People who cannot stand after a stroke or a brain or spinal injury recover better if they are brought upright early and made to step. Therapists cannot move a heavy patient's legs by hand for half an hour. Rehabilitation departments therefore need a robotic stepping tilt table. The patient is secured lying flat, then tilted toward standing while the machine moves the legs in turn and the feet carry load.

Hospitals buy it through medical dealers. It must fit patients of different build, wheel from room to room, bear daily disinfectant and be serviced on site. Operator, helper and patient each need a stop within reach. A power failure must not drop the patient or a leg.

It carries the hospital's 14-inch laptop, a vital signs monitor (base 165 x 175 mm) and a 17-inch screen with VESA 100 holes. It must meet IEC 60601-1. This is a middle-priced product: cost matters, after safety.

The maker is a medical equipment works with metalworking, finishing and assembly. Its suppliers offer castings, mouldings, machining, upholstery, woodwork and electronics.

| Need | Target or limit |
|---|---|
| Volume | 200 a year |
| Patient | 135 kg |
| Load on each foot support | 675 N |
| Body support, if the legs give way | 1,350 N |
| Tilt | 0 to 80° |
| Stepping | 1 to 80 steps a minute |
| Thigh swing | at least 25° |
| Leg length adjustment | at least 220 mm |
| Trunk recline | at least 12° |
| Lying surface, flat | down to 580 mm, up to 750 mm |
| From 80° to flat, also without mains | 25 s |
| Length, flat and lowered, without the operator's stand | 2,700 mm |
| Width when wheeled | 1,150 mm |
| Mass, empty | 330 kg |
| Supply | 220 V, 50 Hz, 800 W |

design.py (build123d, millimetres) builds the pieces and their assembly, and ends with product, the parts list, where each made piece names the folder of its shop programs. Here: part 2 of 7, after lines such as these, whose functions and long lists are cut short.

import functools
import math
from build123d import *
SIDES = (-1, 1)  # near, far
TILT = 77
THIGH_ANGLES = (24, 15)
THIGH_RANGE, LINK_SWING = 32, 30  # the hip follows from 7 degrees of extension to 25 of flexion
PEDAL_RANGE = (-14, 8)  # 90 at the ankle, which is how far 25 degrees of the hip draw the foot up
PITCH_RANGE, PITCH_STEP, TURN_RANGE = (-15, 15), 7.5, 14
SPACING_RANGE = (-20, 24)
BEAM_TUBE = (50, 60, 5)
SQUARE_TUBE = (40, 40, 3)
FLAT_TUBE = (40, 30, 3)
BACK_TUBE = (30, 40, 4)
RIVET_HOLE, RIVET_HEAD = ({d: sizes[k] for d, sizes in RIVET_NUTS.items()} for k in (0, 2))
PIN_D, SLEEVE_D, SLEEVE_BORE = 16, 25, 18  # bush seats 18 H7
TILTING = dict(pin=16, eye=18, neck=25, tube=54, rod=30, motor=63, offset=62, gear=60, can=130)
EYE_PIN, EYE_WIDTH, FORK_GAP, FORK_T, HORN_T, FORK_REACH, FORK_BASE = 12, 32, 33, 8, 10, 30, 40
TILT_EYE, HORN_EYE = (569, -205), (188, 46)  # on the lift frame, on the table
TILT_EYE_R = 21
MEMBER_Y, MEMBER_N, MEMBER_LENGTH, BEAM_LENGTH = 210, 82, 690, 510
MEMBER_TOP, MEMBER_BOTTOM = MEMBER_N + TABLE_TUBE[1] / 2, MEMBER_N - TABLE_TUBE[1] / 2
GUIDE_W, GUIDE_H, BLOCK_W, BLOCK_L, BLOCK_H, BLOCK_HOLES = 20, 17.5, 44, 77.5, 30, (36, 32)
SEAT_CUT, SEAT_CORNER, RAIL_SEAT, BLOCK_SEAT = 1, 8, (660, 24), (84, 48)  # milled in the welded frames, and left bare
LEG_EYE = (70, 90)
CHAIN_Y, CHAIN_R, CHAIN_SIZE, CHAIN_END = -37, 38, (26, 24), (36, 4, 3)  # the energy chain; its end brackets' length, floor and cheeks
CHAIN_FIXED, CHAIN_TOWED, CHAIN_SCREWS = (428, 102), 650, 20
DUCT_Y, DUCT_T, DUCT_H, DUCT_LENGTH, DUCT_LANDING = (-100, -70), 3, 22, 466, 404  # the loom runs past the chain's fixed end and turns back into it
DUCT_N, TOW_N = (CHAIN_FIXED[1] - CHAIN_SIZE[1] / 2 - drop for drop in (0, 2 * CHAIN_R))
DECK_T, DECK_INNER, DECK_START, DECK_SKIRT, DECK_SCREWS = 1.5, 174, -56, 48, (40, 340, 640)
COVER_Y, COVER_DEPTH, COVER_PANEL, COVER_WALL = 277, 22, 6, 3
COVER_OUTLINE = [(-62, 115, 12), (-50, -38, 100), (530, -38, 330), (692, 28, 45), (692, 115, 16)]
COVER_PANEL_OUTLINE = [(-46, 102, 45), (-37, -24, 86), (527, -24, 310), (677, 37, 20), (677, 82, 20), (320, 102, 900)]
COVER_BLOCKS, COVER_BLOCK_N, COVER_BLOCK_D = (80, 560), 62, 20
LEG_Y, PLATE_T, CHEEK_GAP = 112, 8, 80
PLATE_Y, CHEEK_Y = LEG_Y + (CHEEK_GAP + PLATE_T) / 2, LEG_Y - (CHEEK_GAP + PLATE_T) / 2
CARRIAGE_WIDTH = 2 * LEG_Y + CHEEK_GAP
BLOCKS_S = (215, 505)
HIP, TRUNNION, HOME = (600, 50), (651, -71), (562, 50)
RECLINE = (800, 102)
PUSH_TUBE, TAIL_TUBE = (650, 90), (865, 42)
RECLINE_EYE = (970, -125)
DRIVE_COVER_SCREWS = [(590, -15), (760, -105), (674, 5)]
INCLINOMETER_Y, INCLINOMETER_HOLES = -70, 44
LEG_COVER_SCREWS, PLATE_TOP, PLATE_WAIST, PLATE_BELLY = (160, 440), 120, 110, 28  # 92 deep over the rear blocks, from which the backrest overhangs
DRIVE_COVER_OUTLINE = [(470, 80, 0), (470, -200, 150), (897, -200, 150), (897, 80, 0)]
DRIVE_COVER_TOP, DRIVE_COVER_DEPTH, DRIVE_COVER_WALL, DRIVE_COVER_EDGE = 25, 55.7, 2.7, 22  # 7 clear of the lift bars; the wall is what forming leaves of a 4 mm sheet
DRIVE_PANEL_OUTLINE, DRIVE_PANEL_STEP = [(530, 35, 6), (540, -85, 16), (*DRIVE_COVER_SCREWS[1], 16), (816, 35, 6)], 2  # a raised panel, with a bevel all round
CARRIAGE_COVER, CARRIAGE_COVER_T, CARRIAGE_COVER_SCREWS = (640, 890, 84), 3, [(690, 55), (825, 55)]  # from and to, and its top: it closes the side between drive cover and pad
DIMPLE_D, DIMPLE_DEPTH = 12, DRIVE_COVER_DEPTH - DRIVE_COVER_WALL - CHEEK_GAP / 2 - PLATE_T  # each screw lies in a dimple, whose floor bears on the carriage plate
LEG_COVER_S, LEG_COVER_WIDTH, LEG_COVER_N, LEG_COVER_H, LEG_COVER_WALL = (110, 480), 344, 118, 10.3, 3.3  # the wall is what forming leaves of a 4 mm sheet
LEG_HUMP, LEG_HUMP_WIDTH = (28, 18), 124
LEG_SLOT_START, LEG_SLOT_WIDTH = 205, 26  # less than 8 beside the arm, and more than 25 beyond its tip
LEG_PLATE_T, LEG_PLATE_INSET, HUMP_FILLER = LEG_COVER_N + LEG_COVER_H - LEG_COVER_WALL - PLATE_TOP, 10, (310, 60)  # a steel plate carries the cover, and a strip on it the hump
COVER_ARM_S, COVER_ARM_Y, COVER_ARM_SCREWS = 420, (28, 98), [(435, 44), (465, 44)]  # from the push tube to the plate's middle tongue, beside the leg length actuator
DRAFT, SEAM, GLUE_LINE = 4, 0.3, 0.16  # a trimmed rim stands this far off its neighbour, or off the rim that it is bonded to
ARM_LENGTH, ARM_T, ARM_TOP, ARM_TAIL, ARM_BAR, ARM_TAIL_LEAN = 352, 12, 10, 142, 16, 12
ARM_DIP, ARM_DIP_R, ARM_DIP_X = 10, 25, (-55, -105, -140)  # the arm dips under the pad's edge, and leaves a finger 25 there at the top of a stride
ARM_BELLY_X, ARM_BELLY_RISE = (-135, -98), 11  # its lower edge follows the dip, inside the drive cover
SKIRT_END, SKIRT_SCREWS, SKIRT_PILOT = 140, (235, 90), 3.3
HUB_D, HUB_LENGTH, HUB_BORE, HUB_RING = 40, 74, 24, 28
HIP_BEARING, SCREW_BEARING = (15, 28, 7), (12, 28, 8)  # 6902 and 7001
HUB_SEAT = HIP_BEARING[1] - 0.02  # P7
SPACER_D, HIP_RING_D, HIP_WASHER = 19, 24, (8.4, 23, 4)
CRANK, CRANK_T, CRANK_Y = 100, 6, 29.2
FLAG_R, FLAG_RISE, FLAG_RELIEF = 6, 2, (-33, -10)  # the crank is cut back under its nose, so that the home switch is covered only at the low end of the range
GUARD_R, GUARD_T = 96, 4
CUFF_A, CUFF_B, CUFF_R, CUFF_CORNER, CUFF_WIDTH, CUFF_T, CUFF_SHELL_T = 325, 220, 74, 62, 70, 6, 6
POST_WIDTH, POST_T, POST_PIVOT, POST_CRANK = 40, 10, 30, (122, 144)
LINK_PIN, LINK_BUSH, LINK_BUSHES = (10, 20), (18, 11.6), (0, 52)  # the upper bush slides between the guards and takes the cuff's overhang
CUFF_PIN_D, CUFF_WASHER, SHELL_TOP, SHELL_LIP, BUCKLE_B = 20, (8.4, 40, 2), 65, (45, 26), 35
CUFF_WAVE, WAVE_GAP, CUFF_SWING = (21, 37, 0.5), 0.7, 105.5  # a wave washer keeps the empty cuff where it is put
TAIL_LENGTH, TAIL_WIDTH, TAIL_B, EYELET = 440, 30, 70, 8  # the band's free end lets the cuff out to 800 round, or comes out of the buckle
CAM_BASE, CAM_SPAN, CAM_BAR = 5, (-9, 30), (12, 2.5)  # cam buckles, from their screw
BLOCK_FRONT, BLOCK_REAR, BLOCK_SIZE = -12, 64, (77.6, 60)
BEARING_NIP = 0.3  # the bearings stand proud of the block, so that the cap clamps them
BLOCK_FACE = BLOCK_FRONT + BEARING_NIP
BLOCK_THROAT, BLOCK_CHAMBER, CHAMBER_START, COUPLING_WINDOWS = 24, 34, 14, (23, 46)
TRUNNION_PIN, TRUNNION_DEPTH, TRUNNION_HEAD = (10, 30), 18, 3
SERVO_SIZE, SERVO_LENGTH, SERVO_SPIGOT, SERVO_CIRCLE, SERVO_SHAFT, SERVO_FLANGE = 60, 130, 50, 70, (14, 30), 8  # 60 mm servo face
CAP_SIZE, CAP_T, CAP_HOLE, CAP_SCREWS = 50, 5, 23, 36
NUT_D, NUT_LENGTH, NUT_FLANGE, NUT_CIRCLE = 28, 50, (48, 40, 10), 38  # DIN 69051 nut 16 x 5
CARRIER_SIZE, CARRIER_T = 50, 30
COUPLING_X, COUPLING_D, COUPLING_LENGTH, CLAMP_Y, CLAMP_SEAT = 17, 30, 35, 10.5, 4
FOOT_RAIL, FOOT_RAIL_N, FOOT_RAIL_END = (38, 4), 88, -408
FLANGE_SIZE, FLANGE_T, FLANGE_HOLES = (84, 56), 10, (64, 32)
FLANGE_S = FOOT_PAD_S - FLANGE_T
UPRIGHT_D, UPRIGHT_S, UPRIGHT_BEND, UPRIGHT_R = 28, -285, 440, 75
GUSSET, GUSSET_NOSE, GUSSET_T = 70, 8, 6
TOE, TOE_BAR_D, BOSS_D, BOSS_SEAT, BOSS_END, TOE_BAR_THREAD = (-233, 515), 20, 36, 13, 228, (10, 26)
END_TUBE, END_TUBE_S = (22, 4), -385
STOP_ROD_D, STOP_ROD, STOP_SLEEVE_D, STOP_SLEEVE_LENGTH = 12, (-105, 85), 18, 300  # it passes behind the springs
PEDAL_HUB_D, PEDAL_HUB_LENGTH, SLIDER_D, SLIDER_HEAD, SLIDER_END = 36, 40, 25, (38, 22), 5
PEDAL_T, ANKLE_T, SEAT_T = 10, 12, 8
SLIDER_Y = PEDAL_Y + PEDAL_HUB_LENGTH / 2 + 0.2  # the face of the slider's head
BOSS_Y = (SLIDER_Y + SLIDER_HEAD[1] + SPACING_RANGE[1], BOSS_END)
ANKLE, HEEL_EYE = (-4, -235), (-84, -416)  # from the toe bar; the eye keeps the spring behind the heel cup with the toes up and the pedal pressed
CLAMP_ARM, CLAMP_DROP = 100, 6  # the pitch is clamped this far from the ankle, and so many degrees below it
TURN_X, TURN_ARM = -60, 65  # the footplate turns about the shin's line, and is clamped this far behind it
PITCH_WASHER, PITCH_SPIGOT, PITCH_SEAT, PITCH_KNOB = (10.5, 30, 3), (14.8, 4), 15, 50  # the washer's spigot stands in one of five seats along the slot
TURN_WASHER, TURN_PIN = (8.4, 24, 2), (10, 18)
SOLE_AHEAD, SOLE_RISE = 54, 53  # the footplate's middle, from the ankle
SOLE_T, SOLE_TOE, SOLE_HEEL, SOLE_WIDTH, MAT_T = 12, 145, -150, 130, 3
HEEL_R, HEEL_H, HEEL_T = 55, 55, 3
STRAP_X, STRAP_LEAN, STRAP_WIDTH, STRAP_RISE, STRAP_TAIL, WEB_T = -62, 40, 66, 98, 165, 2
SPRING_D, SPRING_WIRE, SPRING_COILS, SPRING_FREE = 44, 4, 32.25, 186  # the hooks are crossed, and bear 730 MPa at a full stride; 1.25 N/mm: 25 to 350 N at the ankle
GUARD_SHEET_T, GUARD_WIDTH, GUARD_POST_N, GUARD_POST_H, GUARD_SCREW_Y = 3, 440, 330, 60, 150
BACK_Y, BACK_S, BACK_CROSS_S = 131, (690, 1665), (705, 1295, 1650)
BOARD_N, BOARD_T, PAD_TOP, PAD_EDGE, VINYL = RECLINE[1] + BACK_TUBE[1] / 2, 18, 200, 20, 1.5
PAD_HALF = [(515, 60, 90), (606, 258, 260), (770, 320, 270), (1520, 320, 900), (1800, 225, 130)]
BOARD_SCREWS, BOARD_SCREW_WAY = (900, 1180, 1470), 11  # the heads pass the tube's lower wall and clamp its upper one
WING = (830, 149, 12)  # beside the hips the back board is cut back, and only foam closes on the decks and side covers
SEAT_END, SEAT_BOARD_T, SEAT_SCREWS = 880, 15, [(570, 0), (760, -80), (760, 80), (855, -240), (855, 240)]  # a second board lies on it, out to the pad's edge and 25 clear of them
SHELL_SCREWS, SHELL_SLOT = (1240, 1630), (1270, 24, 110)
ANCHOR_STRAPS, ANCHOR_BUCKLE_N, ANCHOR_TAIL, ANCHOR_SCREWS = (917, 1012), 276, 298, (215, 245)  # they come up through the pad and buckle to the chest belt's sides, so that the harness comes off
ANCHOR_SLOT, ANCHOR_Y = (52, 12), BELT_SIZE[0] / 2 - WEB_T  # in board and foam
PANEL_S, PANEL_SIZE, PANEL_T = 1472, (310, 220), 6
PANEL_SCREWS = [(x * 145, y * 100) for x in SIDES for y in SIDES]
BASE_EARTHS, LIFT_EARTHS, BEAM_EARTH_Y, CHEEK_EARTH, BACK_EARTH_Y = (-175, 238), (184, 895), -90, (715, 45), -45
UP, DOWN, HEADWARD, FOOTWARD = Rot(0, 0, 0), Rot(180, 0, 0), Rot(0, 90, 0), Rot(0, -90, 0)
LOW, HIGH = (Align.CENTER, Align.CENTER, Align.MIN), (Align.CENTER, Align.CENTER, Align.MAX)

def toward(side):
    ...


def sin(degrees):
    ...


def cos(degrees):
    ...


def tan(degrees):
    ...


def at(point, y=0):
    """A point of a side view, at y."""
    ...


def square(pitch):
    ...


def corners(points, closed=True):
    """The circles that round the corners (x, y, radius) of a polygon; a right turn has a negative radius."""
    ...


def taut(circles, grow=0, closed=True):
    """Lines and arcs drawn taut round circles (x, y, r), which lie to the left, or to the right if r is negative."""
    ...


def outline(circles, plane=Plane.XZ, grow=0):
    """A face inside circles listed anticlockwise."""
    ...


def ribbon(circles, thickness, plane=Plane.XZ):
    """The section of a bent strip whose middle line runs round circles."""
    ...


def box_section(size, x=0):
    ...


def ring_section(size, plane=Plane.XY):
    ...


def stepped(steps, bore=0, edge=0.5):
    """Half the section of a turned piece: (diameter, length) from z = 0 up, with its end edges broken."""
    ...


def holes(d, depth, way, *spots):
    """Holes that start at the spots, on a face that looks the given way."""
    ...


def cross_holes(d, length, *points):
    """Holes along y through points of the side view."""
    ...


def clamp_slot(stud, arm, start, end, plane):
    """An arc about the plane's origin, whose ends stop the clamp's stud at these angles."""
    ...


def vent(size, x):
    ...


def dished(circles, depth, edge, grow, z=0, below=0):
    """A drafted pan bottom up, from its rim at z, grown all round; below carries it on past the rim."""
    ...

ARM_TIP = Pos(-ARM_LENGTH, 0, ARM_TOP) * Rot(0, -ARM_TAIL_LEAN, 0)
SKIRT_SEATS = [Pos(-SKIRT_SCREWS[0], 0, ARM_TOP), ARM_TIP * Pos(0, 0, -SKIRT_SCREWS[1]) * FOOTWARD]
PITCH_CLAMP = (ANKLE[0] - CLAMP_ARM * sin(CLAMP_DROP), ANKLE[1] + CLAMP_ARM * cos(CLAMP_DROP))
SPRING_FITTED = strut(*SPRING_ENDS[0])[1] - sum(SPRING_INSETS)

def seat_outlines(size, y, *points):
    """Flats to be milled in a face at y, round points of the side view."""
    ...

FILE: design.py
def make_tilt_horn():
    """Grips the beam from three sides; carries the tilt rod and the leg length actuator's rear eye."""
    front, lip = -BEAM_TUBE[0], MEMBER_TOP - 12
    shape = [(front - 13, lip - 3, 3), (-26, 35, 40), (70, 45, 60), (*HORN_EYE, TILT_EYE_R), (90, 68, -8), (*LEG_EYE, 16), (0, LEG_EYE[1] + 16, 0), (0, MEMBER_BOTTOM, 0), (front, MEMBER_BOTTOM, 0), (front, lip, 0)]
    with BuildPart() as horn:
        extrude(outline(shape), HORN_T / 2, both=True)
        cross_holes(TILTING["pin"], HORN_T, HORN_EYE)
        cross_holes(EYE_PIN, HORN_T, LEG_EYE)
    return horn.part


def angle_section(y, inner, height, plane):
    """A sheet folded to an L: its floor lies under z = 0 from the upright's outside at y to inner."""
    middle = y + math.copysign(DUCT_T / 2, inner - y)
    return ribbon(corners([(middle, height, 0), (middle, -DUCT_T / 2, 1.5 * DUCT_T), (inner, -DUCT_T / 2, 0)], closed=False), DUCT_T, plane)


def make_loom_tray():
    """From the beam to the energy chain's fixed end."""
    inner = CHAIN_Y + CHAIN_SIZE[0] / 2
    with BuildPart() as tray:
        extrude(angle_section(DUCT_Y[0], inner, DUCT_H, Plane.YZ), DUCT_LENGTH, dir=(1, 0, 0))
        with BuildSketch():
            with Locations((0, DUCT_Y[1])):
                RectangleRounded(2 * DUCT_LANDING, DUCT_LENGTH, 10, align=(Align.CENTER, Align.MIN))
        extrude(amount=-DUCT_T, mode=Mode.SUBTRACT)
        holes(4.5, DUCT_T, UP, *((CHAIN_FIXED[0] + end * CHAIN_SCREWS / 2, CHAIN_Y, 0) for end in SIDES))
    return tray.part


def make_near_deck():
    """The top of a side cover, from the side member's middle."""
    edge, middle = MEMBER_Y - COVER_Y + DECK_T / 2, DECK_T / 2
    with BuildPart() as deck:
        path = corners([(MEMBER_Y - DECK_INNER, middle, 0), (edge, middle, 1.5 * DECK_T), (edge, DECK_SKIRT - MEMBER_TOP, 0)], closed=False)
        extrude(ribbon(path, DECK_T, Plane.YZ.offset(DECK_START)), MEMBER_LENGTH - DECK_START, dir=(1, 0, 0))
        holes(4.5, DECK_T, UP, *((s, 0, DECK_T) for s in DECK_SCREWS))
        holes(4.5, DECK_T, toward(-1), *((s, MEMBER_Y - COVER_Y, COVER_BLOCK_N - MEMBER_TOP) for s in COVER_BLOCKS))
    return deck.part


def make_far_deck():
    with BuildPart() as deck:
        add(mirror(make_near_deck(), Plane.XZ, mode=Mode.PRIVATE))
    return deck.part


@functools.cache
def side_cover_body(grow, below=-SEAM):
    with BuildPart() as body:
        add(dished(corners(COVER_OUTLINE), COVER_DEPTH, 8, grow, below=below))
        add(dished(corners(COVER_PANEL_OUTLINE), 2 * COVER_PANEL, 5, grow, z=COVER_DEPTH - COVER_PANEL))
    return body.part


def make_near_side_cover():
    with BuildPart() as cover:
        add(side_cover_body(0))
        add(side_cover_body(-COVER_WALL, 1), mode=Mode.SUBTRACT)
    return cover.part


def make_far_side_cover():
    with BuildPart() as cover:
        add(mirror(make_near_side_cover(), Plane.YZ, mode=Mode.PRIVATE))
    return cover.part


COVER_BLOCK_STEPS, COVER_BLOCK_PILOT = [(COVER_BLOCK_D, COVER_DEPTH + COVER_PANEL - COVER_WALL)], 3.3


def make_cover_block():
    with BuildPart() as block:
        revolve(stepped(COVER_BLOCK_STEPS, COVER_BLOCK_PILOT), Axis.Z)
    return block.part


# ---------------------------------------------------------------- Carriage

CHEEK_BOTTOM = [(595, -15, 25), (*TRUNNION, 26), (*DRIVE_COVER_SCREWS[1], 18), (812, -5, -30)]
CHEEK_WINDOW = [(700, 15, 14), (700, -55, 14), (742, -65, 14), (748, 15, 14)]


def make_carriage_plate():
    tail, bottom = TAIL_TUBE[0] + FLAT_TUBE[0] / 2, TAIL_TUBE[1] - FLAT_TUBE[1] / 2
    top = [(740, PLATE_WAIST + 40, -40), (570, PLATE_WAIST + 40, -40), (525, PLATE_TOP - 20, 20), (LEG_COVER_SCREWS[0] - 10, PLATE_TOP - 8, 8)]
    shape = [(190, 62, 8), (500, PLATE_BELLY - 50, -50), *CHEEK_BOTTOM, (tail, bottom + 4, 5), (tail, 66, 5), (*RECLINE, 17), *top]
    with BuildPart() as plate:
        extrude(outline(shape), PLATE_T / 2, both=True)
        extrude(outline(CHEEK_WINDOW), PLATE_T / 2, both=True, mode=Mode.SUBTRACT)
        cross_holes(5.5, PLATE_T, *((s + a * BLOCK_HOLES[0] / 2, MEMBER_N + b * BLOCK_HOLES[1] / 2) for s in BLOCKS_S for a in SIDES for b in SIDES))
        extrude(seat_outlines(BLOCK_SEAT, -PLATE_T / 2, *((s, MEMBER_N) for s in BLOCKS_S)), SEAT_CUT, both=True, mode=Mode.SUBTRACT)
        cross_holes(SPACER_D, PLATE_T, HIP)
        cross_holes(12, PLATE_T, TRUNNION)
        cross_holes(PIN_D, PLATE_T, RECLINE)
        cross_holes(4, PLATE_T, *DRIVE_COVER_SCREWS, *CARRIAGE_COVER_SCREWS)
        holes(4, 14, UP, *((s, 0, PLATE_TOP) for s in LEG_COVER_SCREWS))
    return plate.part


def make_far_carriage_plate():
    with BuildPart() as plate:
        add(mirror(make_carriage_plate(), Plane.XZ, mode=Mode.PRIVATE))
    return plate.part


def make_cheek():
    """Grips the tail tube from three sides, against the recline actuator's full thrust."""
    under, front, end, tongue = PUSH_TUBE[1] - SQUARE_TUBE[1] / 2, TAIL_TUBE[0] - FLAT_TUBE[0] / 2, TAIL_TUBE[0] + 10, 12
    low, high = (TAIL_TUBE[1] + side * FLAT_TUBE[1] / 2 for side in SIDES)
    grip = [(end, low - tongue, 0), (end, low, 0), (front, low, 0), (front, high, 0), (end, high, 0), (end, high + tongue, 0)]
    shape = [(HOME[0] + 5, HOME[1], under - HOME[1]), *CHEEK_BOTTOM[:-1], (812, -25, -30), *grip, (760, under, 0)]
    with BuildPart() as cheek:
        extrude(outline(shape), PLATE_T / 2, both=True)
        extrude(outline(CHEEK_WINDOW), PLATE_T / 2, both=True, mode=Mode.SUBTRACT)
        cross_holes(SPACER_D, PLATE_T, HIP)
        cross_holes(12, PLATE_T, TRUNNION)
        cross_holes(8, PLATE_T, HOME)
        cross_holes(4, PLATE_T, CHEEK_EARTH)
    return cheek.part


def make_push_tube():
    with BuildPart() as tube:
        extrude(box_section(SQUARE_TUBE), CARRIAGE_WIDTH / 2, both=True)
        vent(SQUARE_TUBE, 0)
    return tube.part


def make_tail_tube():
    with BuildPart() as tube:
        extrude(box_section(FLAT_TUBE), CARRIAGE_WIDTH / 2, both=True)
        vent(FLAT_TUBE, 0)
        holes(4, FLAT_TUBE[2], toward(-1), *((INCLINOMETER_Y + end * INCLINOMETER_HOLES / 2, -FLAT_TUBE[0] / 2, 0) for end in SIDES))
    return tube.part


def make_tow_bracket():
    """Hangs from the push tube and draws the energy chain."""
    half = CHAIN_SIZE[0] / 2
    with BuildPart() as bracket:
        extrude(angle_section(half + 2 * DUCT_T + 1, -half, PUSH_TUBE[1] - SQUARE_TUBE[1] / 2 - TOW_N, Plane.YZ), CHAIN_END[0] / 2, both=True)
        holes(4.5, DUCT_T, UP, *((end * CHAIN_SCREWS / 2, 0, 0) for end in SIDES))
    return bracket.part


def make_recline_bracket():
    """Hangs from the tail tube; drawn from the recline actuator's rear eye."""
    x, z = TAIL_TUBE[0] - RECLINE_EYE[0], TAIL_TUBE[1] - RECLINE_EYE[1]
    back, bottom = x + FLAT_TUBE[0] / 2, z - FLAT_TUBE[1] / 2
    with BuildPart() as bracket:
        extrude(outline([(0, 0, 15), (2, 36, -8), (back + 14, z + 9, 3), (back, z + 12, 0), (back, bottom, 0), (x - 18, bottom, 0)]), FORK_T / 2, both=True)
        cross_holes(EYE_PIN, FORK_T, (0, 0))
    return bracket.part


@functools.cache
def drive_cover_body(grow, below=-GLUE_LINE / 2):
    floor, panel = DIMPLE_D / 2 - grow * tan(22.5), [(s - HIP[0], n, r) for s, n, r in DRIVE_PANEL_OUTLINE]
    with BuildPart() as body:
        add(dished(corners([(s - HIP[0], n, r or 30) for s, n, r in DRIVE_COVER_OUTLINE]), DRIVE_COVER_DEPTH - DRIVE_PANEL_STEP, DRIVE_COVER_EDGE, grow, below=below))
        loft([outline(panel, Plane.XY.offset(DRIVE_COVER_DEPTH + grow - drop), grow * tan(22.5) + drop) for drop in (DRIVE_PANEL_STEP + 1, 0)], ruled=True)
        with Locations(*((s - HIP[0], n, DRIVE_COVER_DEPTH - DIMPLE_DEPTH + grow) for s, n in DRIVE_COVER_SCREWS)):
            Cone(floor, floor + DIMPLE_DEPTH, DIMPLE_DEPTH, align=LOW, mode=Mode.SUBTRACT)
    return body.part


def make_near_drive_cover():
    """The half that faces -y, from the hip axis; as the inner half it is bonded to the outer one."""
    with BuildPart() as cover:
        add(drive_cover_body(0))
        add(drive_cover_body(-DRIVE_COVER_WALL, 1), mode=Mode.SUBTRACT)
        split(bisect_by=Plane.XZ.offset(-DRIVE_COVER_TOP))
        holes(4.5, 2 * DRIVE_COVER_WALL, UP, *((s - HIP[0], n, DRIVE_COVER_DEPTH - DIMPLE_DEPTH) for s, n in DRIVE_COVER_SCREWS))
    return cover.part


def make_far_drive_cover():
    with BuildPart() as cover:
        add(mirror(make_near_drive_cover(), Plane.YZ, mode=Mode.PRIVATE))
    return cover.part


def make_carriage_cover():
    start, end, top = CARRIAGE_COVER
    bottom = DRIVE_COVER_TOP + SEAM
    with BuildPart() as cover:
        extrude(outline(corners([(start, top, 8), (start, bottom, 2), (end, bottom, 2), (end, top, 16)])), CARRIAGE_COVER_T / 2, both=True)
        cross_holes(4.5, CARRIAGE_COVER_T, *CARRIAGE_COVER_SCREWS)
    return cover.part


@functools.cache
def leg_cover_body(grow, below=0):
    end, half, (start, rise), hump = LEG_COVER_S[1] - LEG_COVER_S[0] + 40, LEG_COVER_WIDTH / 2, LEG_HUMP, LEG_HUMP_WIDTH / 2
    with BuildPart() as body:
        add(dished(corners([(0, half, 45), (0, -half, 45), (end, -half, 20), (end, half, 20)]), LEG_COVER_H, 8, grow, below=below))
        add(dished(corners([(start, hump, 40), (start, -hump, 40), (end - 10, -hump, 20), (end - 10, hump, 20)]), rise + LEG_COVER_H / 2, 12, grow, z=LEG_COVER_H / 2))
    return body.part


LEG_COVER_LENGTH = LEG_COVER_S[1] - LEG_COVER_S[0]
LEG_COVER_HOLES = [(s - LEG_COVER_S[0], side * PLATE_Y) for side in SIDES for s in LEG_COVER_SCREWS]


def arm_slots():
    with BuildSketch() as slots:
        with Locations(*((LEG_COVER_LENGTH, side * LEG_Y) for side in SIDES)):
            SlotOverall(2 * (LEG_COVER_S[1] - LEG_SLOT_START), LEG_SLOT_WIDTH)
    return slots.sketch


def make_leg_cover():
    with BuildPart() as cover:
        add(leg_cover_body(0))
        add(leg_cover_body(-LEG_COVER_WALL, 1), mode=Mode.SUBTRACT)
        split(bisect_by=Plane.YZ.offset(LEG_COVER_LENGTH), keep=Keep.BOTTOM)
        extrude(arm_slots(), LEG_COVER_H, mode=Mode.SUBTRACT)
        holes(4.5, 2 * LEG_COVER_WALL, UP, *((x, y, LEG_COVER_H) for x, y in LEG_COVER_HOLES))
    return cover.part


def make_leg_plate():
    """Lies on both carriage plates, and with its middle tongue on the cover arm; drawn from the leg cover's foot end."""
    half = LEG_COVER_WIDTH / 2 - LEG_PLATE_INSET
    with BuildPart() as plate:
        extrude(outline(corners([(LEG_PLATE_INSET, half, 36), (LEG_PLATE_INSET, -half, 36), (LEG_COVER_LENGTH, -half, 0), (LEG_COVER_LENGTH, half, 0)]), Plane.XY), LEG_PLATE_T)
        extrude(arm_slots(), LEG_PLATE_T, mode=Mode.SUBTRACT)
        fillet(plate.edges().filter_by(Axis.Z).group_by(Axis.X)[-1], 4)
        holes(4.5, LEG_PLATE_T, DOWN, *((x, y, 0) for x, y in LEG_COVER_HOLES))
        holes(6.6, LEG_PLATE_T, DOWN, *((s - LEG_COVER_S[0], y, 0) for s, y in COVER_ARM_SCREWS))
    return plate.part


COVER_ARM_T = PLATE_TOP - PUSH_TUBE[1] - SQUARE_TUBE[1] / 2


def make_cover_arm():
    """Welded across the push tube's top."""
    with BuildPart() as arm:
        with BuildSketch():
            with Locations((0, COVER_ARM_Y[0])):
                RectangleRounded(PUSH_TUBE[0] + SQUARE_TUBE[0] / 2 - COVER_ARM_S, COVER_ARM_Y[1] - COVER_ARM_Y[0], 6, align=Align.MIN)
        extrude(amount=COVER_ARM_T)
        holes(6, COVER_ARM_T, DOWN, *((s - COVER_ARM_S, y, 0) for s, y in COVER_ARM_SCREWS))
    return arm.part


def make_hump_filler():
    """From the leg cover's head end."""
    with BuildPart() as filler:
        with BuildSketch():
            RectangleRounded(*HUMP_FILLER, 10, align=(Align.MAX, Align.CENTER))
        extrude(amount=LEG_HUMP[1])
    return filler.part


# ---------------------------------------------------------------- Thigh arm and drive


HUB_STEPS = [(HUB_D - 0.1, HUB_LENGTH)]


def make_hip_hub():
    with BuildPart() as hub:
        revolve(stepped(HUB_STEPS), Axis.Z)
        holes(HUB_BORE, HUB_LENGTH, UP, (0, 0, HUB_LENGTH))
        holes(HUB_SEAT, HIP_BEARING[2], UP, (0, 0, HUB_LENGTH))
        holes(HUB_SEAT, HIP_BEARING[2], DOWN, (0, 0, 0))
        chamfer(hub.edges().filter_by(GeomType.CIRCLE).filter_by(lambda e: abs(2 * e.radius - HUB_SEAT) < 0.01 and not 1 < e.center().Z < HUB_LENGTH - 1), 0.5)
    return hub.part


def arm_outline():
    r, bend = ARM_BAR / 2, ARM_DIP_R
    tail, neck = ((ARM_TIP * at(point)).position for point in ((r, r - ARM_TAIL), (ARM_BAR + 6, -ARM_BAR - 6)))
    dip = [*((x, ARM_TOP - ARM_DIP + bend, -bend) for x in ARM_DIP_X[:2]), (ARM_DIP_X[2], ARM_TOP - bend, bend)]
    belly = [(ARM_BELLY_X[0], ARM_BELLY_RISE - HUB_RING - bend, -bend), (ARM_BELLY_X[1], bend - HUB_RING, bend)]
    return outline([(0, 0, HUB_RING), *dip, (-ARM_LENGTH, ARM_TOP, 0), (tail.X, tail.Z, r), (neck.X, neck.Z, -6), *belly])


def make_thigh_arm():
    with BuildPart() as arm:
        extrude(arm_outline(), ARM_T / 2, both=True)
        cross_holes(HUB_D + 0.2, ARM_T, (0, 0))
        with Locations(*SKIRT_SEATS):
            Cylinder(2.25, 2 * ARM_BAR, align=HIGH, mode=Mode.SUBTRACT)
    return arm.part


def make_arm_skirt():
    """Fills the leg cover's slot under the raised arm."""
    low, high = ((ARM_TIP * Pos(ARM_BAR / 2, 0, z)).position for z in (ARM_BAR / 2 - ARM_TAIL, -ARM_TOP))
    with BuildPart() as skirt:
        extrude(outline([(high.X, high.Z, 0), (low.X, low.Z, 0), (low.X + 3 * ARM_BAR, low.Z + ARM_BAR, 0), (-SKIRT_END, -2 * ARM_BAR, 0), (-SKIRT_END, high.Z, 0)]), ARM_T / 2, both=True)
        extrude(arm_outline(), ARM_T / 2, both=True, mode=Mode.SUBTRACT)
        with Locations(*SKIRT_SEATS):
            Cylinder(SKIRT_PILOT / 2, 36, align=HIGH, mode=Mode.SUBTRACT)
    return skirt.part


def make_crank():
    """One side of the fork for the ball nut; its nose is the home switch's flag."""
    with BuildPart() as crank:
        extrude(outline([(0, 0, HUB_RING), (HOME[0] - HIP[0], FLAG_RISE, FLAG_R), (*FLAG_RELIEF, -FLAG_R), (0, -CRANK, 13)]), CRANK_T / 2, both=True)
        cross_holes(HUB_D + 0.2, CRANK_T, (0, 0))
        cross_holes(10, CRANK_T, (0, -CRANK))
    return crank.part


LINK_PIN_SEAT = LINK_PIN[0] - 0.02

def make_finger_guard():
    """One on each side of the arm's tip; the cuff post swings between them."""
    with BuildPart() as guard:
        with BuildSketch(Plane.XZ) as quarter:
            Circle(GUARD_R)
            with Locations((0, -ARM_BAR + 2)):
                Rectangle(GUARD_R, 2 * GUARD_R, align=Align.MIN, mode=Mode.INTERSECT)
            fillet(quarter.vertices().sort_by(Axis.Y)[-1], 6)
        extrude(amount=GUARD_T / 2, both=True)
        cross_holes(LINK_PIN_SEAT, GUARD_T, (ARM_LENGTH - CUFF_A, POST_PIVOT - ARM_TOP))
    return guard.part


SHELL_Y = CUFF_R + CUFF_SHELL_T
POST_Y_OUT = SHELL_Y + 1 + POST_T  # beyond its bush's flange


def make_cuff_post():
    """A link cranked round the thigh, which lets the cuff turn about the patient's hip; its heels stop it on the arm. Drawn from the cuff's axis, for the far side."""
    half, pivot, outer, rise = POST_WIDTH / 2, POST_PIVOT - CUFF_B, POST_Y_OUT - POST_T / 2, POST_PIVOT - ARM_TOP
    heel = pivot - (rise - half * sin(LINK_SWING)) / cos(LINK_SWING)
    path = [(0, 0, 0), (0, POST_CRANK[0], 1.7 * POST_T), (outer, POST_CRANK[1], 1.7 * POST_T), (outer, CUFF_B + POST_WIDTH, 0)]
    with BuildPart() as post:
        extrude(ribbon(corners([(y, b - CUFF_B, r) for y, b, r in path], closed=False), POST_T, Plane.YZ), POST_WIDTH, both=True)
        extrude(outline([(0, 0, half), (-half, heel, 0), (0, pivot, rise - 1), (half, heel, 0)]), POST_Y_OUT, both=True, mode=Mode.INTERSECT)
        cross_holes(LINK_BUSH[0], POST_T, *((0, pivot + b) for b in LINK_BUSHES))
        holes(CUFF_PIN_D + 2, POST_T, toward(1), (0, POST_Y_OUT, 0))
    return post.part


LINK_BUSH_STEPS, LINK_BUSH_BORE = [(LINK_BUSH[0] + 0.1, LINK_BUSH[1])], LINK_PIN[0] + 0.2


def make_link_bush():
    with BuildPart() as bush:
        revolve(stepped(LINK_BUSH_STEPS, LINK_BUSH_BORE), Axis.Z)
    return bush.part


CUFF_FLAT = CUFF_R - CUFF_CORNER
LIP = Pos(0, -CUFF_FLAT, -CUFF_FLAT) * Rot(180 - SHELL_LIP[0], 0, 0) * Pos(0, 0, CUFF_CORNER + CUFF_SHELL_T)  # the root of the shell's inner lip, z outward
LIP_SCREW, BUCKLE_SEAT = LIP * Pos(0, SHELL_LIP[1] / 2, 0), Pos(0, SHELL_Y, BUCKLE_B) * Rot(90, 0, 0) * Rot(0, 180, 0)


def on_lip(along, out, r=0):
    spot = (LIP * Pos(0, along, out)).position
    return spot.Y, spot.Z, r


def make_cuff_shell():
    """A trough under the thigh, open toward the other leg; its outer wall carries the pin and the buckle."""
    r = CUFF_CORNER + CUFF_SHELL_T / 2
    path = [on_lip(SHELL_LIP[1], -CUFF_SHELL_T / 2), (-CUFF_FLAT, -CUFF_FLAT, r), (CUFF_FLAT, -CUFF_FLAT, r), (CUFF_FLAT + r, SHELL_TOP, 0)]
    with BuildPart() as shell:
        extrude(ribbon(path, CUFF_SHELL_T, Plane.YZ), CUFF_WIDTH / 2 - 4, both=True)
        fillet(shell.edges().filter_by(Axis.Y).group_by(Axis.Z)[-1], 12)
        holes(CUFF_PIN_D, CUFF_SHELL_T, toward(1), (0, SHELL_Y, 0))
        with Locations(LIP_SCREW, BUCKLE_SEAT):
            Cylinder(2.5, CUFF_SHELL_T, align=HIGH, mode=Mode.SUBTRACT)
    return shell.part


CUFF_PIN_STEPS, CUFF_PIN_THREAD = [(CUFF_PIN_D - 0.05, POST_Y_OUT - CUFF_R + WAVE_GAP)], (8, 14)


def make_cuff_pin():
    with BuildPart() as pin:
        revolve(stepped(CUFF_PIN_STEPS), Axis.Z)
        holes(*CUFF_PIN_THREAD, UP, (0, 0, CUFF_PIN_STEPS[0][1]))
    return pin.part


def make_cuff():
    """A padded liner whose ends overlap on top."""
    r, lap = CUFF_CORNER - CUFF_T / 2, CUFF_T + 0.5
    path = [(CUFF_FLAT + r - 15, CUFF_FLAT + 20, 0), (CUFF_FLAT, CUFF_FLAT + 10, r - lap - 10), (-CUFF_FLAT, CUFF_FLAT - lap, r), (-CUFF_FLAT, -CUFF_FLAT, r), (CUFF_FLAT, -CUFF_FLAT, r), (CUFF_FLAT, CUFF_FLAT, r), (-CUFF_FLAT, CUFF_FLAT + r, 0)]
    with BuildPart() as cuff:
        extrude(ribbon(path, CUFF_T, Plane.YZ), CUFF_WIDTH / 2, both=True)
    return cuff.part


CAM_TURN = CAM_BAR[1] + WEB_T / 2 + 0.1
CAM_Z = CAM_BASE + WEB_T / 2 + CAM_TURN
BAND_OUT = SHELL_Y + CAM_Z + CAM_TURN + WEB_T / 2
HANGS, FOLD_R = [90 - TILT + angle for angle in THIGH_ANGLES], 2.5
FOLD_NEUTRAL = FOLD_R + 0.43 * WEB_T


def cuff_band(hang, way):
    """One length of webbing: from its screw on the shell's lip, over the thigh and through the cam buckle. There its free end falls over,
    and hangs so many degrees below the thigh's line, toward this way of x."""
    web, r, skew = WEB_T / 2, CUFF_CORNER + WEB_T / 2, (90 - hang) / 2
    path = [on_lip(-4, web), on_lip(SHELL_LIP[1], web - 4, -4), (-CUFF_FLAT, CUFF_FLAT, -r), (CUFF_FLAT, CUFF_FLAT, -r), (SHELL_Y + CAM_BASE + web - 4, SHELL_TOP + 0.5, -4)]
    start, rise, crease = TAIL_B - TAIL_WIDTH / 2, way * TAIL_WIDTH / 2 * tan(skew), TAIL_WIDTH / cos(skew)
    fold = Plane((0, BAND_OUT + FOLD_R, TAIL_B), x_dir=(0, -1, 0), z_dir=(way * cos(skew), 0, sin(skew)))
    pitch, lead = math.tau * FOLD_NEUTRAL * tan(skew), 10
    with BuildPart() as turn:
        with BuildSketch(fold):
            Circle(FOLD_R + WEB_T)
            Circle(FOLD_R, mode=Mode.SUBTRACT)
            Rectangle(TAIL_WIDTH, TAIL_WIDTH, align=(Align.CENTER, Align.MIN if way < 0 else Align.MAX), mode=Mode.INTERSECT)
        extrude(amount=crease, both=True)
        early = fold * Pos(0, 0, -pitch * lead / 360) * Rot(0, 0, way * lead)
        with BuildSketch(Plane(early * Pos(FOLD_NEUTRAL, 0, 0) * Rot(90, 0, 0))):
            Rectangle(2 * WEB_T, crease)
        sweep(path=early * Wire([Edge.make_helix(pitch, pitch * (0.5 + lead / 180), FOLD_NEUTRAL, lefthand=way > 0)]), is_frenet=True, mode=Mode.INTERSECT)
    first, last = turn.faces().filter_by(GeomType.PLANE).sort_by(Axis.Y)
    with BuildPart() as band:
        extrude(ribbon([*path, (SHELL_Y + CAM_Z, BUCKLE_B + CAM_BAR[0], CAM_TURN), (BAND_OUT - web, start, 0)], WEB_T, Plane.YZ), TAIL_WIDTH / 2, both=True)
        extrude(Plane.XZ.offset(-BAND_OUT) * Face(Wire.make_polygon([(-TAIL_WIDTH / 2, start), (TAIL_WIDTH / 2, start), (TAIL_WIDTH / 2, TAIL_B + rise), (-TAIL_WIDTH / 2, TAIL_B - rise)])), WEB_T, dir=(0, -1, 0))
        add(turn.part)
        extrude(last, TAIL_LENGTH, dir=(way * cos(hang), 0, -sin(hang)))
        with Locations(LIP_SCREW):
            Cylinder(EYELET / 2 + 0.1, WEB_T, align=LOW, mode=Mode.SUBTRACT)
    return band.part


def make_cuff_band():
    return cuff_band(HANGS[0], 1)


def make_far_cuff_band():
    return cuff_band(HANGS[1], -1)


HIP_NOSE = (CHEEK_GAP - HUB_LENGTH) / 2
HIP_SHAFT_STEPS, HIP_SHAFT_THREAD = [(SPACER_D - 0.02, PLATE_T + HIP_NOSE), (HIP_BEARING[0] - 0.01, HUB_LENGTH + HIP_NOSE + PLATE_T - 1)], (8, 20)
HIP_SPACER_STEPS = [(SPACER_D, HUB_LENGTH - 2 * HIP_BEARING[2])]
HIP_RING_STEPS = [(HIP_SHAFT_STEPS[0][0], PLATE_T - 0.5), (HIP_RING_D, HIP_NOSE - 1), (SPACER_D, 1)]
HIP_SPACER_BORE = 15.2


def make_hip_shaft():
    """Its screw draws the bearings and the ring against the carriage plate; its journal floats in the cheek."""
    with BuildPart() as shaft:
        revolve(stepped(HIP_SHAFT_STEPS), Axis.Z)
        holes(*HIP_SHAFT_THREAD, UP, (0, 0, sum(length for _, length in HIP_SHAFT_STEPS)))
    return shaft.part


def make_hip_spacer():
    with BuildPart() as spacer:
        revolve(stepped(HIP_SPACER_STEPS, HIP_SPACER_BORE, 0.3), Axis.Z)
    return spacer.part


def make_hip_ring():
    """Goes into the carriage plate from inside, once plate and cheek are reamed to one size."""
    with BuildPart() as ring:
        revolve(stepped(HIP_RING_STEPS, HIP_BEARING[0], 0.3), Axis.Z)
    return ring.part


SERVO_PITCH, NUT_PITCH = SERVO_CIRCLE / math.sqrt(2), NUT_CIRCLE / math.sqrt(2)
SPIGOT_DEPTH, CORNER_R, KEY_HOLE, TRUNNION_SEAT = 3.5, 4, 7, TRUNNION_PIN[0] - 0.02


def make_drive_block():
    """Holds the screw's bearings, the coupling and the motor; z runs toward the motor. A shoulder screw at +y locates it, and a pin at -y floats."""
    with BuildPart() as block:
        with BuildSketch(Plane.XY.offset(BLOCK_FACE)):
            RectangleRounded(BLOCK_SIZE[1], BLOCK_SIZE[0], CORNER_R)
        extrude(amount=BLOCK_REAR - BLOCK_FACE)
        holes(BLOCK_THROAT, BLOCK_REAR - BLOCK_FACE, UP, (0, 0, BLOCK_REAR))
        holes(SCREW_BEARING[1], 2 * SCREW_BEARING[2] - BEARING_NIP, DOWN, (0, 0, BLOCK_FACE))
        holes(BLOCK_CHAMBER, BLOCK_REAR - CHAMBER_START, UP, (0, 0, BLOCK_REAR))
        holes(SERVO_SPIGOT, SPIGOT_DEPTH, UP, (0, 0, BLOCK_REAR))
        holes(4, 11, DOWN, *((x, y, BLOCK_FACE) for x, y in square(CAP_SCREWS)))
        holes(5, 12, UP, *((x, y, BLOCK_REAR) for x, y in square(SERVO_PITCH)))
        holes(8, TRUNNION_DEPTH, toward(1), (0, BLOCK_SIZE[0] / 2, 0))
        holes(TRUNNION_SEAT, TRUNNION_DEPTH, toward(-1), (0, -BLOCK_SIZE[0] / 2, 0))
        holes(KEY_HOLE, BLOCK_SIZE[1] / 2 - 5, FOOTWARD, *((-BLOCK_SIZE[1] / 2, CLAMP_Y, z) for z in COUPLING_WINDOWS))
    return block.part


def make_bearing_cap():
    with BuildPart() as cap:
        with BuildSketch():
            RectangleRounded(CAP_SIZE, CAP_SIZE, CORNER_R)
            Circle(CAP_HOLE / 2, mode=Mode.SUBTRACT)
        extrude(amount=CAP_T)
        holes(4.5, CAP_T, UP, *((x, y, CAP_T) for x, y in square(CAP_SCREWS)))
    return cap.part


def make_nut_carrier():
    with BuildPart() as carrier:
        with BuildSketch():
            RectangleRounded(CARRIER_SIZE, CARRIER_SIZE, CORNER_R)
            Circle(NUT_D / 2, mode=Mode.SUBTRACT)
        extrude(amount=CARRIER_T / 2, both=True)
        holes(5, 13, UP, *((x, y, CARRIER_T / 2) for x, y in square(NUT_PITCH)))
        cross_holes(6, CARRIER_SIZE, (0, 0))
    return carrier.part


# ---------------------------------------------------------------- Foot unit


def make_foot_flange():
    with BuildPart() as flange:
        with BuildSketch():
            RectangleRounded(FLANGE_SIZE[1], FLANGE_SIZE[0], 6)
            with GridLocations(FLANGE_HOLES[1], FLANGE_HOLES[0], 2, 2):
                Circle(4.5, mode=Mode.SUBTRACT)
        extrude(amount=FLANGE_T)
    return flange.part


def make_near_foot_rail():
    r = FOOT_RAIL[0] / 2
    with BuildPart() as rail:
        extrude(ring_section(FOOT_RAIL, Plane.YZ.offset(FOOT_RAIL_END - FLANGE_S)), FLANGE_S - FOOT_RAIL_END)
        holes(UPRIGHT_D, r, UP, (UPRIGHT_S - FLANGE_S, 0, r))
        holes(END_TUBE[0], r, toward(1), (END_TUBE_S - FLANGE_S, r, 0))
        holes(STOP_ROD_D, r, toward(1), (STOP_ROD[0] - FLANGE_S, r, STOP_ROD[1] - FOOT_RAIL_N))
    return rail.part


def make_far_foot_rail():
    with BuildPart() as rail:
        add(mirror(make_near_foot_rail(), Plane.XZ, mode=Mode.PRIVATE))
    return rail.part


UPRIGHT_LEAN = math.degrees(math.atan2(TOE[0] - UPRIGHT_S, TOE[1] - UPRIGHT_BEND))
UPRIGHT_PATH = [(0, 0, 0), (0, UPRIGHT_BEND - FOOT_RAIL_N, UPRIGHT_R), (TOE[0] - UPRIGHT_S - BOSS_SEAT * sin(UPRIGHT_LEAN), TOE[1] - FOOT_RAIL_N - BOSS_SEAT * cos(UPRIGHT_LEAN), 0)]


def centre_line(points):
    """A bent tube's middle line in the side view."""
    return Plane.XZ * Wire(taut(corners(points, closed=False), closed=False))


def make_toe_upright():
    with BuildPart() as bar:
        with BuildSketch():
            Circle(UPRIGHT_D / 2)
        sweep(path=centre_line(UPRIGHT_PATH))
        holes(5, 11, FOOTWARD, (-UPRIGHT_D / 2, 0, GUARD_POST_N - FOOT_RAIL_N))
    return bar.part


def make_upright_gusset():
    with BuildPart() as gusset:
        extrude(outline([(0, 0, 0), (GUSSET, 0, 0), (GUSSET, GUSSET_NOSE, 0), (GUSSET_NOSE, GUSSET, 0), (0, GUSSET, 0)]), GUSSET_T / 2, both=True)
    return gusset.part


BOSS_STEPS, BOSS_BORE = [(BOSS_D, BOSS_Y[1] - BOSS_Y[0])], 10.2


def make_toe_boss():
    seat = MEMBER_Y - BOSS_Y[0]
    with BuildPart() as boss:
        revolve(stepped(BOSS_STEPS, BOSS_BORE), Axis.Z)
        holes(UPRIGHT_D, BOSS_D / 2 - BOSS_SEAT, FOOTWARD, (-BOSS_D / 2, 0, seat))
    return boss.part


def make_end_tube():
    with BuildPart() as tube:
        extrude(ring_section(END_TUBE, Plane.YZ), MEMBER_Y - 5, both=True)
        holes(4, END_TUBE[0] / 2, toward(1), *((side * GUARD_SCREW_Y, END_TUBE[0] / 2, 0) for side in SIDES))
    return tube.part


def make_stop_rod():
    with BuildPart() as rod:
        Cylinder(STOP_ROD_D / 2, 2 * MEMBER_Y - 24)
    return rod.part


TOE_BAR_LENGTH = 2 * BOSS_Y[0]
TOE_BAR_STEPS = [(TOE_BAR_D - 0.05, TOE_BAR_LENGTH)]
SLIDER_STEPS = [SLIDER_HEAD, (SLIDER_D - 0.05, PEDAL_HUB_LENGTH + 0.4), (23.9, 1.3), (SLIDER_D - 0.05, SLIDER_END - 1.7)]  # groove for DIN 471 25
TOE_SPACER_LENGTH = 2 * (SLIDER_Y - PEDAL_HUB_LENGTH - SLIDER_END + SPACING_RANGE[0])
TOE_SPACER = (26.9, 3.2)  # 3/4 inch pipe
PEDAL_HUB_STEPS = [(PEDAL_HUB_D - 0.1, PEDAL_HUB_LENGTH)]


def make_toe_bar():
    with BuildPart() as bar:
        revolve(stepped(TOE_BAR_STEPS), Axis.Z)
        holes(*TOE_BAR_THREAD, DOWN, (0, 0, 0))
        holes(*TOE_BAR_THREAD, UP, (0, 0, TOE_BAR_LENGTH))
    return bar.part


def make_toe_spacer():
    with BuildPart() as spacer:
        extrude(ring_section(TOE_SPACER, Plane.YZ), TOE_SPACER_LENGTH / 2, both=True)
        holes(3, TOE_SPACER[0] / 2, DOWN, (0, 0, -TOE_SPACER[0] / 2))
    return spacer.part


def make_slider():
    with BuildPart() as slider:
        revolve(stepped(SLIDER_STEPS, TOE_BAR_D), Axis.Z)
        holes(8, SLIDER_HEAD[0] / 2, HEADWARD, (SLIDER_HEAD[0] / 2, 0, SLIDER_HEAD[1] / 2))
    return slider.part


def make_pedal_hub():
    with BuildPart() as hub:
        revolve(stepped(PEDAL_HUB_STEPS, SLIDER_D), Axis.Z)
    return hub.part


def make_pedal_lever():
    """From the toe bar. Its heel swings between the stop rod's sleeve and the end tube."""
    rest, landing = ((Rot(0, -angle, 0) * Pos(s - TOE[0], 0, n - TOE[1])).position for angle, (s, n) in zip(PEDAL_RANGE, (STOP_ROD, (END_TUBE_S, FOOT_RAIL_N))))
    front, back = rest.X - STOP_SLEEVE_D / 2, landing.X + END_TUBE[0] / 2
    shape = [(0, 0, 25), (-40, -30, 28), (back - 60, -320, -60), (*HEEL_EYE, 14), (back - 12, landing.Z + 2, -12), (back + 12, rest.Z, 12), (front - 12, rest.Z, 12), (-8, -400, -30), (42, -330, -80), (*ANKLE, 20), (*PITCH_CLAMP, 16), (-20, -33, -12)]
    with BuildPart() as lever:
        extrude(outline(shape), PEDAL_T / 2, both=True)
        cross_holes(PEDAL_HUB_D + 0.2, PEDAL_T, (0, 0))
        cross_holes(12, PEDAL_T, ANKLE)
        cross_holes(10, PEDAL_T, PITCH_CLAMP)
        cross_holes(8, PEDAL_T, HEEL_EYE)
    return lever.part


PITCH_SLOT = [-pitch - CLAMP_DROP for pitch in PITCH_RANGE[::-1]]
PITCH_SEATS = [PITCH_SLOT[0] + k * PITCH_STEP for k in range(round((PITCH_SLOT[1] - PITCH_SLOT[0]) / PITCH_STEP) + 1)]
PITCH_WASHER_STEPS = [PITCH_SPIGOT, PITCH_WASHER[1:]]
TURN_PIN_SEAT = TURN_PIN[0] - 0.02


def make_ankle_web():
    """Swings on the pedal lever to set the toes up or down; x runs to the toes."""
    top, low = SOLE_RISE - SEAT_T, (CLAMP_ARM * cos(PITCH_SLOT[0]), CLAMP_ARM * sin(PITCH_SLOT[0]))
    with BuildPart() as web:
        extrude(outline([(0, 0, 18), (*low, 20), (CLAMP_ARM, 0, 21), (CLAMP_ARM + 18, top, 0), (-12, top, 0)]), ANKLE_T / 2, both=True)
        extrude(clamp_slot(10, CLAMP_ARM, *PITCH_SLOT, Plane.XZ), ANKLE_T / 2, both=True, mode=Mode.SUBTRACT)
        cross_holes(PITCH_SEAT, ANKLE_T, *((CLAMP_ARM * cos(angle), CLAMP_ARM * sin(angle)) for angle in PITCH_SEATS))
        cross_holes(8, ANKLE_T, (0, 0))
    return web.part


def make_pitch_washer():
    with BuildPart() as washer:
        revolve(stepped(PITCH_WASHER_STEPS, PITCH_WASHER[0]), Axis.Z)
    return washer.part


def make_ankle_seat():
    """The footplate turns on it; drawn from the turning pin."""
    toe, heel, side = CLAMP_ARM - SOLE_AHEAD - TURN_X - 8, -TURN_ARM * cos(TURN_RANGE), TURN_ARM * sin(TURN_RANGE)
    with BuildPart() as seat:
        extrude(outline([(toe, -15, 22), (toe, 15, 22), (heel, side, 16), (-TURN_ARM, 0, 16), (heel, -side, 16)], Plane.XY), SEAT_T)
        extrude(clamp_slot(8, TURN_ARM, 180 - TURN_RANGE, 180 + TURN_RANGE, Plane.XY), SEAT_T, mode=Mode.SUBTRACT)
        holes(TURN_PIN_SEAT, SEAT_T, DOWN, (0, 0, 0))
    return seat.part


SOLE_OUTLINE = [(SOLE_TOE, SOLE_WIDTH / 2, 60), (SOLE_HEEL, SOLE_WIDTH / 2, HEEL_R), (SOLE_HEEL, -SOLE_WIDTH / 2, HEEL_R), (SOLE_TOE, -SOLE_WIDTH / 2, 60)]
HEEL_SCREW_Y = 5


def make_footplate():
    with BuildPart() as plate:
        extrude(outline(corners(SOLE_OUTLINE), Plane.XY), SOLE_T)
        holes(TURN_PIN[0] + 0.1, SOLE_T, UP, (TURN_X, 0, SOLE_T))
        holes(8, SOLE_T, UP, (TURN_X - TURN_ARM, 0, SOLE_T))
        for side in SIDES:
            holes(5, 12, toward(side), (STRAP_X, side * SOLE_WIDTH / 2, SOLE_T / 2))
        holes(4, 11, FOOTWARD, *((SOLE_HEEL, side * HEEL_SCREW_Y, SOLE_T / 2) for side in SIDES))
    return plate.part


def make_foot_mat():
    with BuildPart() as mat:
        extrude(outline(corners(SOLE_OUTLINE), Plane.XY, -2), MAT_T)
    return mat.part


def make_heel_cup():
    r, flat = HEEL_R + HEEL_T / 2, SOLE_WIDTH / 2 - HEEL_R
    end = (HEEL_R - r * cos(60) + 6 * sin(60), flat + r * sin(60) + 6 * cos(60))
    with BuildPart() as cup:
        extrude(ribbon([(*end, 0), (HEEL_R, flat, r), (HEEL_R, -flat, r), (end[0], -end[1], 0)], HEEL_T, Plane.XY), HEEL_H, dir=(0, 0, 1))
        fillet(cup.edges().group_by(Axis.Z)[-1].filter_by(GeomType.LINE).sort_by(Axis.X)[-2:], 5)
        holes(4.5, HEEL_T, FOOTWARD, *((-HEEL_T, side * HEEL_SCREW_Y, SOLE_T / 2) for side in SIDES))
    return cup.part


def make_foot_strap():
    """Screwed on at -y; it arches over the instep and runs through the cam buckle at +y, where its free end hangs."""
    half = (SOLE_WIDTH + WEB_T) / 2
    with BuildPart() as strap:
        extrude(ribbon(corners([(-half, -22, 0), (-half, STRAP_RISE, 60), (half + CAM_BASE, STRAP_RISE, 60), (half + CAM_BASE, -STRAP_TAIL, 0)], closed=False), WEB_T, Plane.YZ), STRAP_WIDTH / 2, both=True)
        holes(EYELET + 0.2, WEB_T, toward(1), (0, -SOLE_WIDTH / 2, 0))
    return strap.part


def make_pedal_spring():
    with BuildPart() as spring:
        extrude(ring_section((SPRING_D, SPRING_WIRE)), SPRING_FITTED)
    return spring.part


GUARD_S = (END_TUBE_S - END_TUBE[0] / 2, UPRIGHT_S - UPRIGHT_D / 2 - GUARD_POST_H)


def make_foot_guard():
    """A clear shield under the pedals, from its seat on the end tube."""
    low, high, post = -GUARD_SHEET_T / 2, GUARD_S[1] - GUARD_S[0] - GUARD_SHEET_T / 2, GUARD_POST_N - FOOT_RAIL_N
    path = corners([(low, -16, 0), (low, 70, 200), (high, post - 45, 200), (high, post + 70, 200), (high + 45, post + 175, 0)], closed=False)
    with BuildPart() as guard:
        extrude(ribbon(path, GUARD_SHEET_T), GUARD_WIDTH / 2, both=True)
        with Locations(*((0, side * GUARD_WIDTH / 2, 0) for side in SIDES)):
            Box(20, GUARD_WIDTH - 2 * MEMBER_Y + FOOT_RAIL[0] + 6, FOOT_RAIL[0] + 6, mode=Mode.SUBTRACT)
        holes(4.5, GUARD_SHEET_T, HEADWARD, *((0, side * GUARD_SCREW_Y, 0) for side in SIDES))
        holes(5.5, GUARD_SHEET_T, HEADWARD, *((GUARD_S[1] - GUARD_S[0], side * MEMBER_Y, post) for side in SIDES))
    return guard.part


# ---------------------------------------------------------------- Backrest, drawn from its hinge's s


def make_near_back_tube():
    half = BACK_TUBE[1] / 2
    with BuildPart() as tube:
        extrude(box_section(BACK_TUBE, BACK_S[0] - RECLINE[0]), BACK_S[1] - BACK_S[0])
        cross_holes(SLEEVE_D, BACK_TUBE[0], (0, 0))
        holes(6.6, BACK_TUBE[2], UP, *((s - RECLINE[0], 0, half) for s in BOARD_SCREWS))
        holes(BOARD_SCREW_WAY, BACK_TUBE[2], DOWN, *((s - RECLINE[0], 0, -half) for s in BOARD_SCREWS))
        holes(RIVET_HOLE[5], BACK_TUBE[2], DOWN, *((s - RECLINE[0], 0, -half) for s in SHELL_SCREWS))
    return tube.part


def make_far_back_tube():
    with BuildPart() as tube:
        add(mirror(make_near_back_tube(), Plane.XZ, mode=Mode.PRIVATE))
    return tube.part


def make_back_cross_tube():
    with BuildPart() as tube:
        extrude(box_section(BACK_TUBE), BACK_Y - BACK_TUBE[0] / 2, both=True)
        holes(4, BACK_TUBE[2], toward(-1), (BACK_EARTH_Y, -BACK_TUBE[0] / 2, 0))  # vents the tube for welding, and takes an earth strap
    return tube.part


PAD_OUTLINE = corners([(s - RECLINE[0], -y, r) for s, y, r in PAD_HALF] + [(s - RECLINE[0], y, r) for s, y, r in PAD_HALF[::-1]])
TEE_NUTS = [(s - RECLINE[0], side * BACK_Y) for side in SIDES for s in BOARD_SCREWS]
TEE_NUT_HOLE, TEE_NUT_SINK, PANEL_PILOT = 8, (20, 1.5), (3, 15)


def wings(*sides):
    with BuildSketch() as cut:
        for side in sides:
            with Locations((WING[0] - RECLINE[0], side * WING[1])):
                RectangleRounded(WING[0], WING[0], WING[2], align=(Align.MAX, Align.MIN if side > 0 else Align.MAX))
    return cut.sketch


ANCHOR_WAYS = [(s - RECLINE[0], side * ANCHOR_Y) for s in ANCHOR_STRAPS for side in SIDES]
ANCHOR_SPOTS = [(s - RECLINE[0], side * y) for s in ANCHOR_STRAPS for side in SIDES for y in ANCHOR_SCREWS]


def anchor_slots():
    with BuildSketch() as slots:
        with Locations(*ANCHOR_WAYS):
            SlotOverall(*ANCHOR_SLOT)
    return slots.sketch


SEAT_SPOTS = [(s - RECLINE[0], y) for s, y in SEAT_SCREWS]


def make_back_board():
    with BuildPart() as board:
        extrude(outline(PAD_OUTLINE, Plane.XY, -VINYL), BOARD_T)
        extrude(wings(*SIDES), BOARD_T, mode=Mode.SUBTRACT)
        extrude(anchor_slots(), BOARD_T, mode=Mode.SUBTRACT)
        holes(TEE_NUT_HOLE, BOARD_T, UP, *((x, y, BOARD_T) for x, y in TEE_NUTS))
        holes(*TEE_NUT_SINK, UP, *((x, y, BOARD_T) for x, y in TEE_NUTS))
        holes(*PANEL_PILOT, DOWN, *((PANEL_S - RECLINE[0] + x, y, 0) for x, y in PANEL_SCREWS), *((x, y, 0) for x, y in ANCHOR_SPOTS))
        holes(4.5, BOARD_T, DOWN, *((x, y, 0) for x, y in SEAT_SPOTS))
    return board.part


def make_seat_board():
    """Carries the pad's hip corners, and takes the cover's staples there."""
    with BuildPart() as board:
        extrude(outline(PAD_OUTLINE, Plane.XY, -VINYL), SEAT_BOARD_T)
        split(bisect_by=Plane.YZ.offset(SEAT_END - RECLINE[0]), keep=Keep.BOTTOM)
        holes(PANEL_PILOT[0], SEAT_BOARD_T, DOWN, *((x, y, 0) for x, y in SEAT_SPOTS))
    return board.part


def make_base_foam():
    """Carries on from the seat board to the head end."""
    with BuildPart() as foam:
        extrude(outline(PAD_OUTLINE, Plane.XY, -VINYL), SEAT_BOARD_T)
        split(bisect_by=Plane.YZ.offset(SEAT_END - RECLINE[0]))
        extrude(anchor_slots(), SEAT_BOARD_T, mode=Mode.SUBTRACT)
    return foam.part
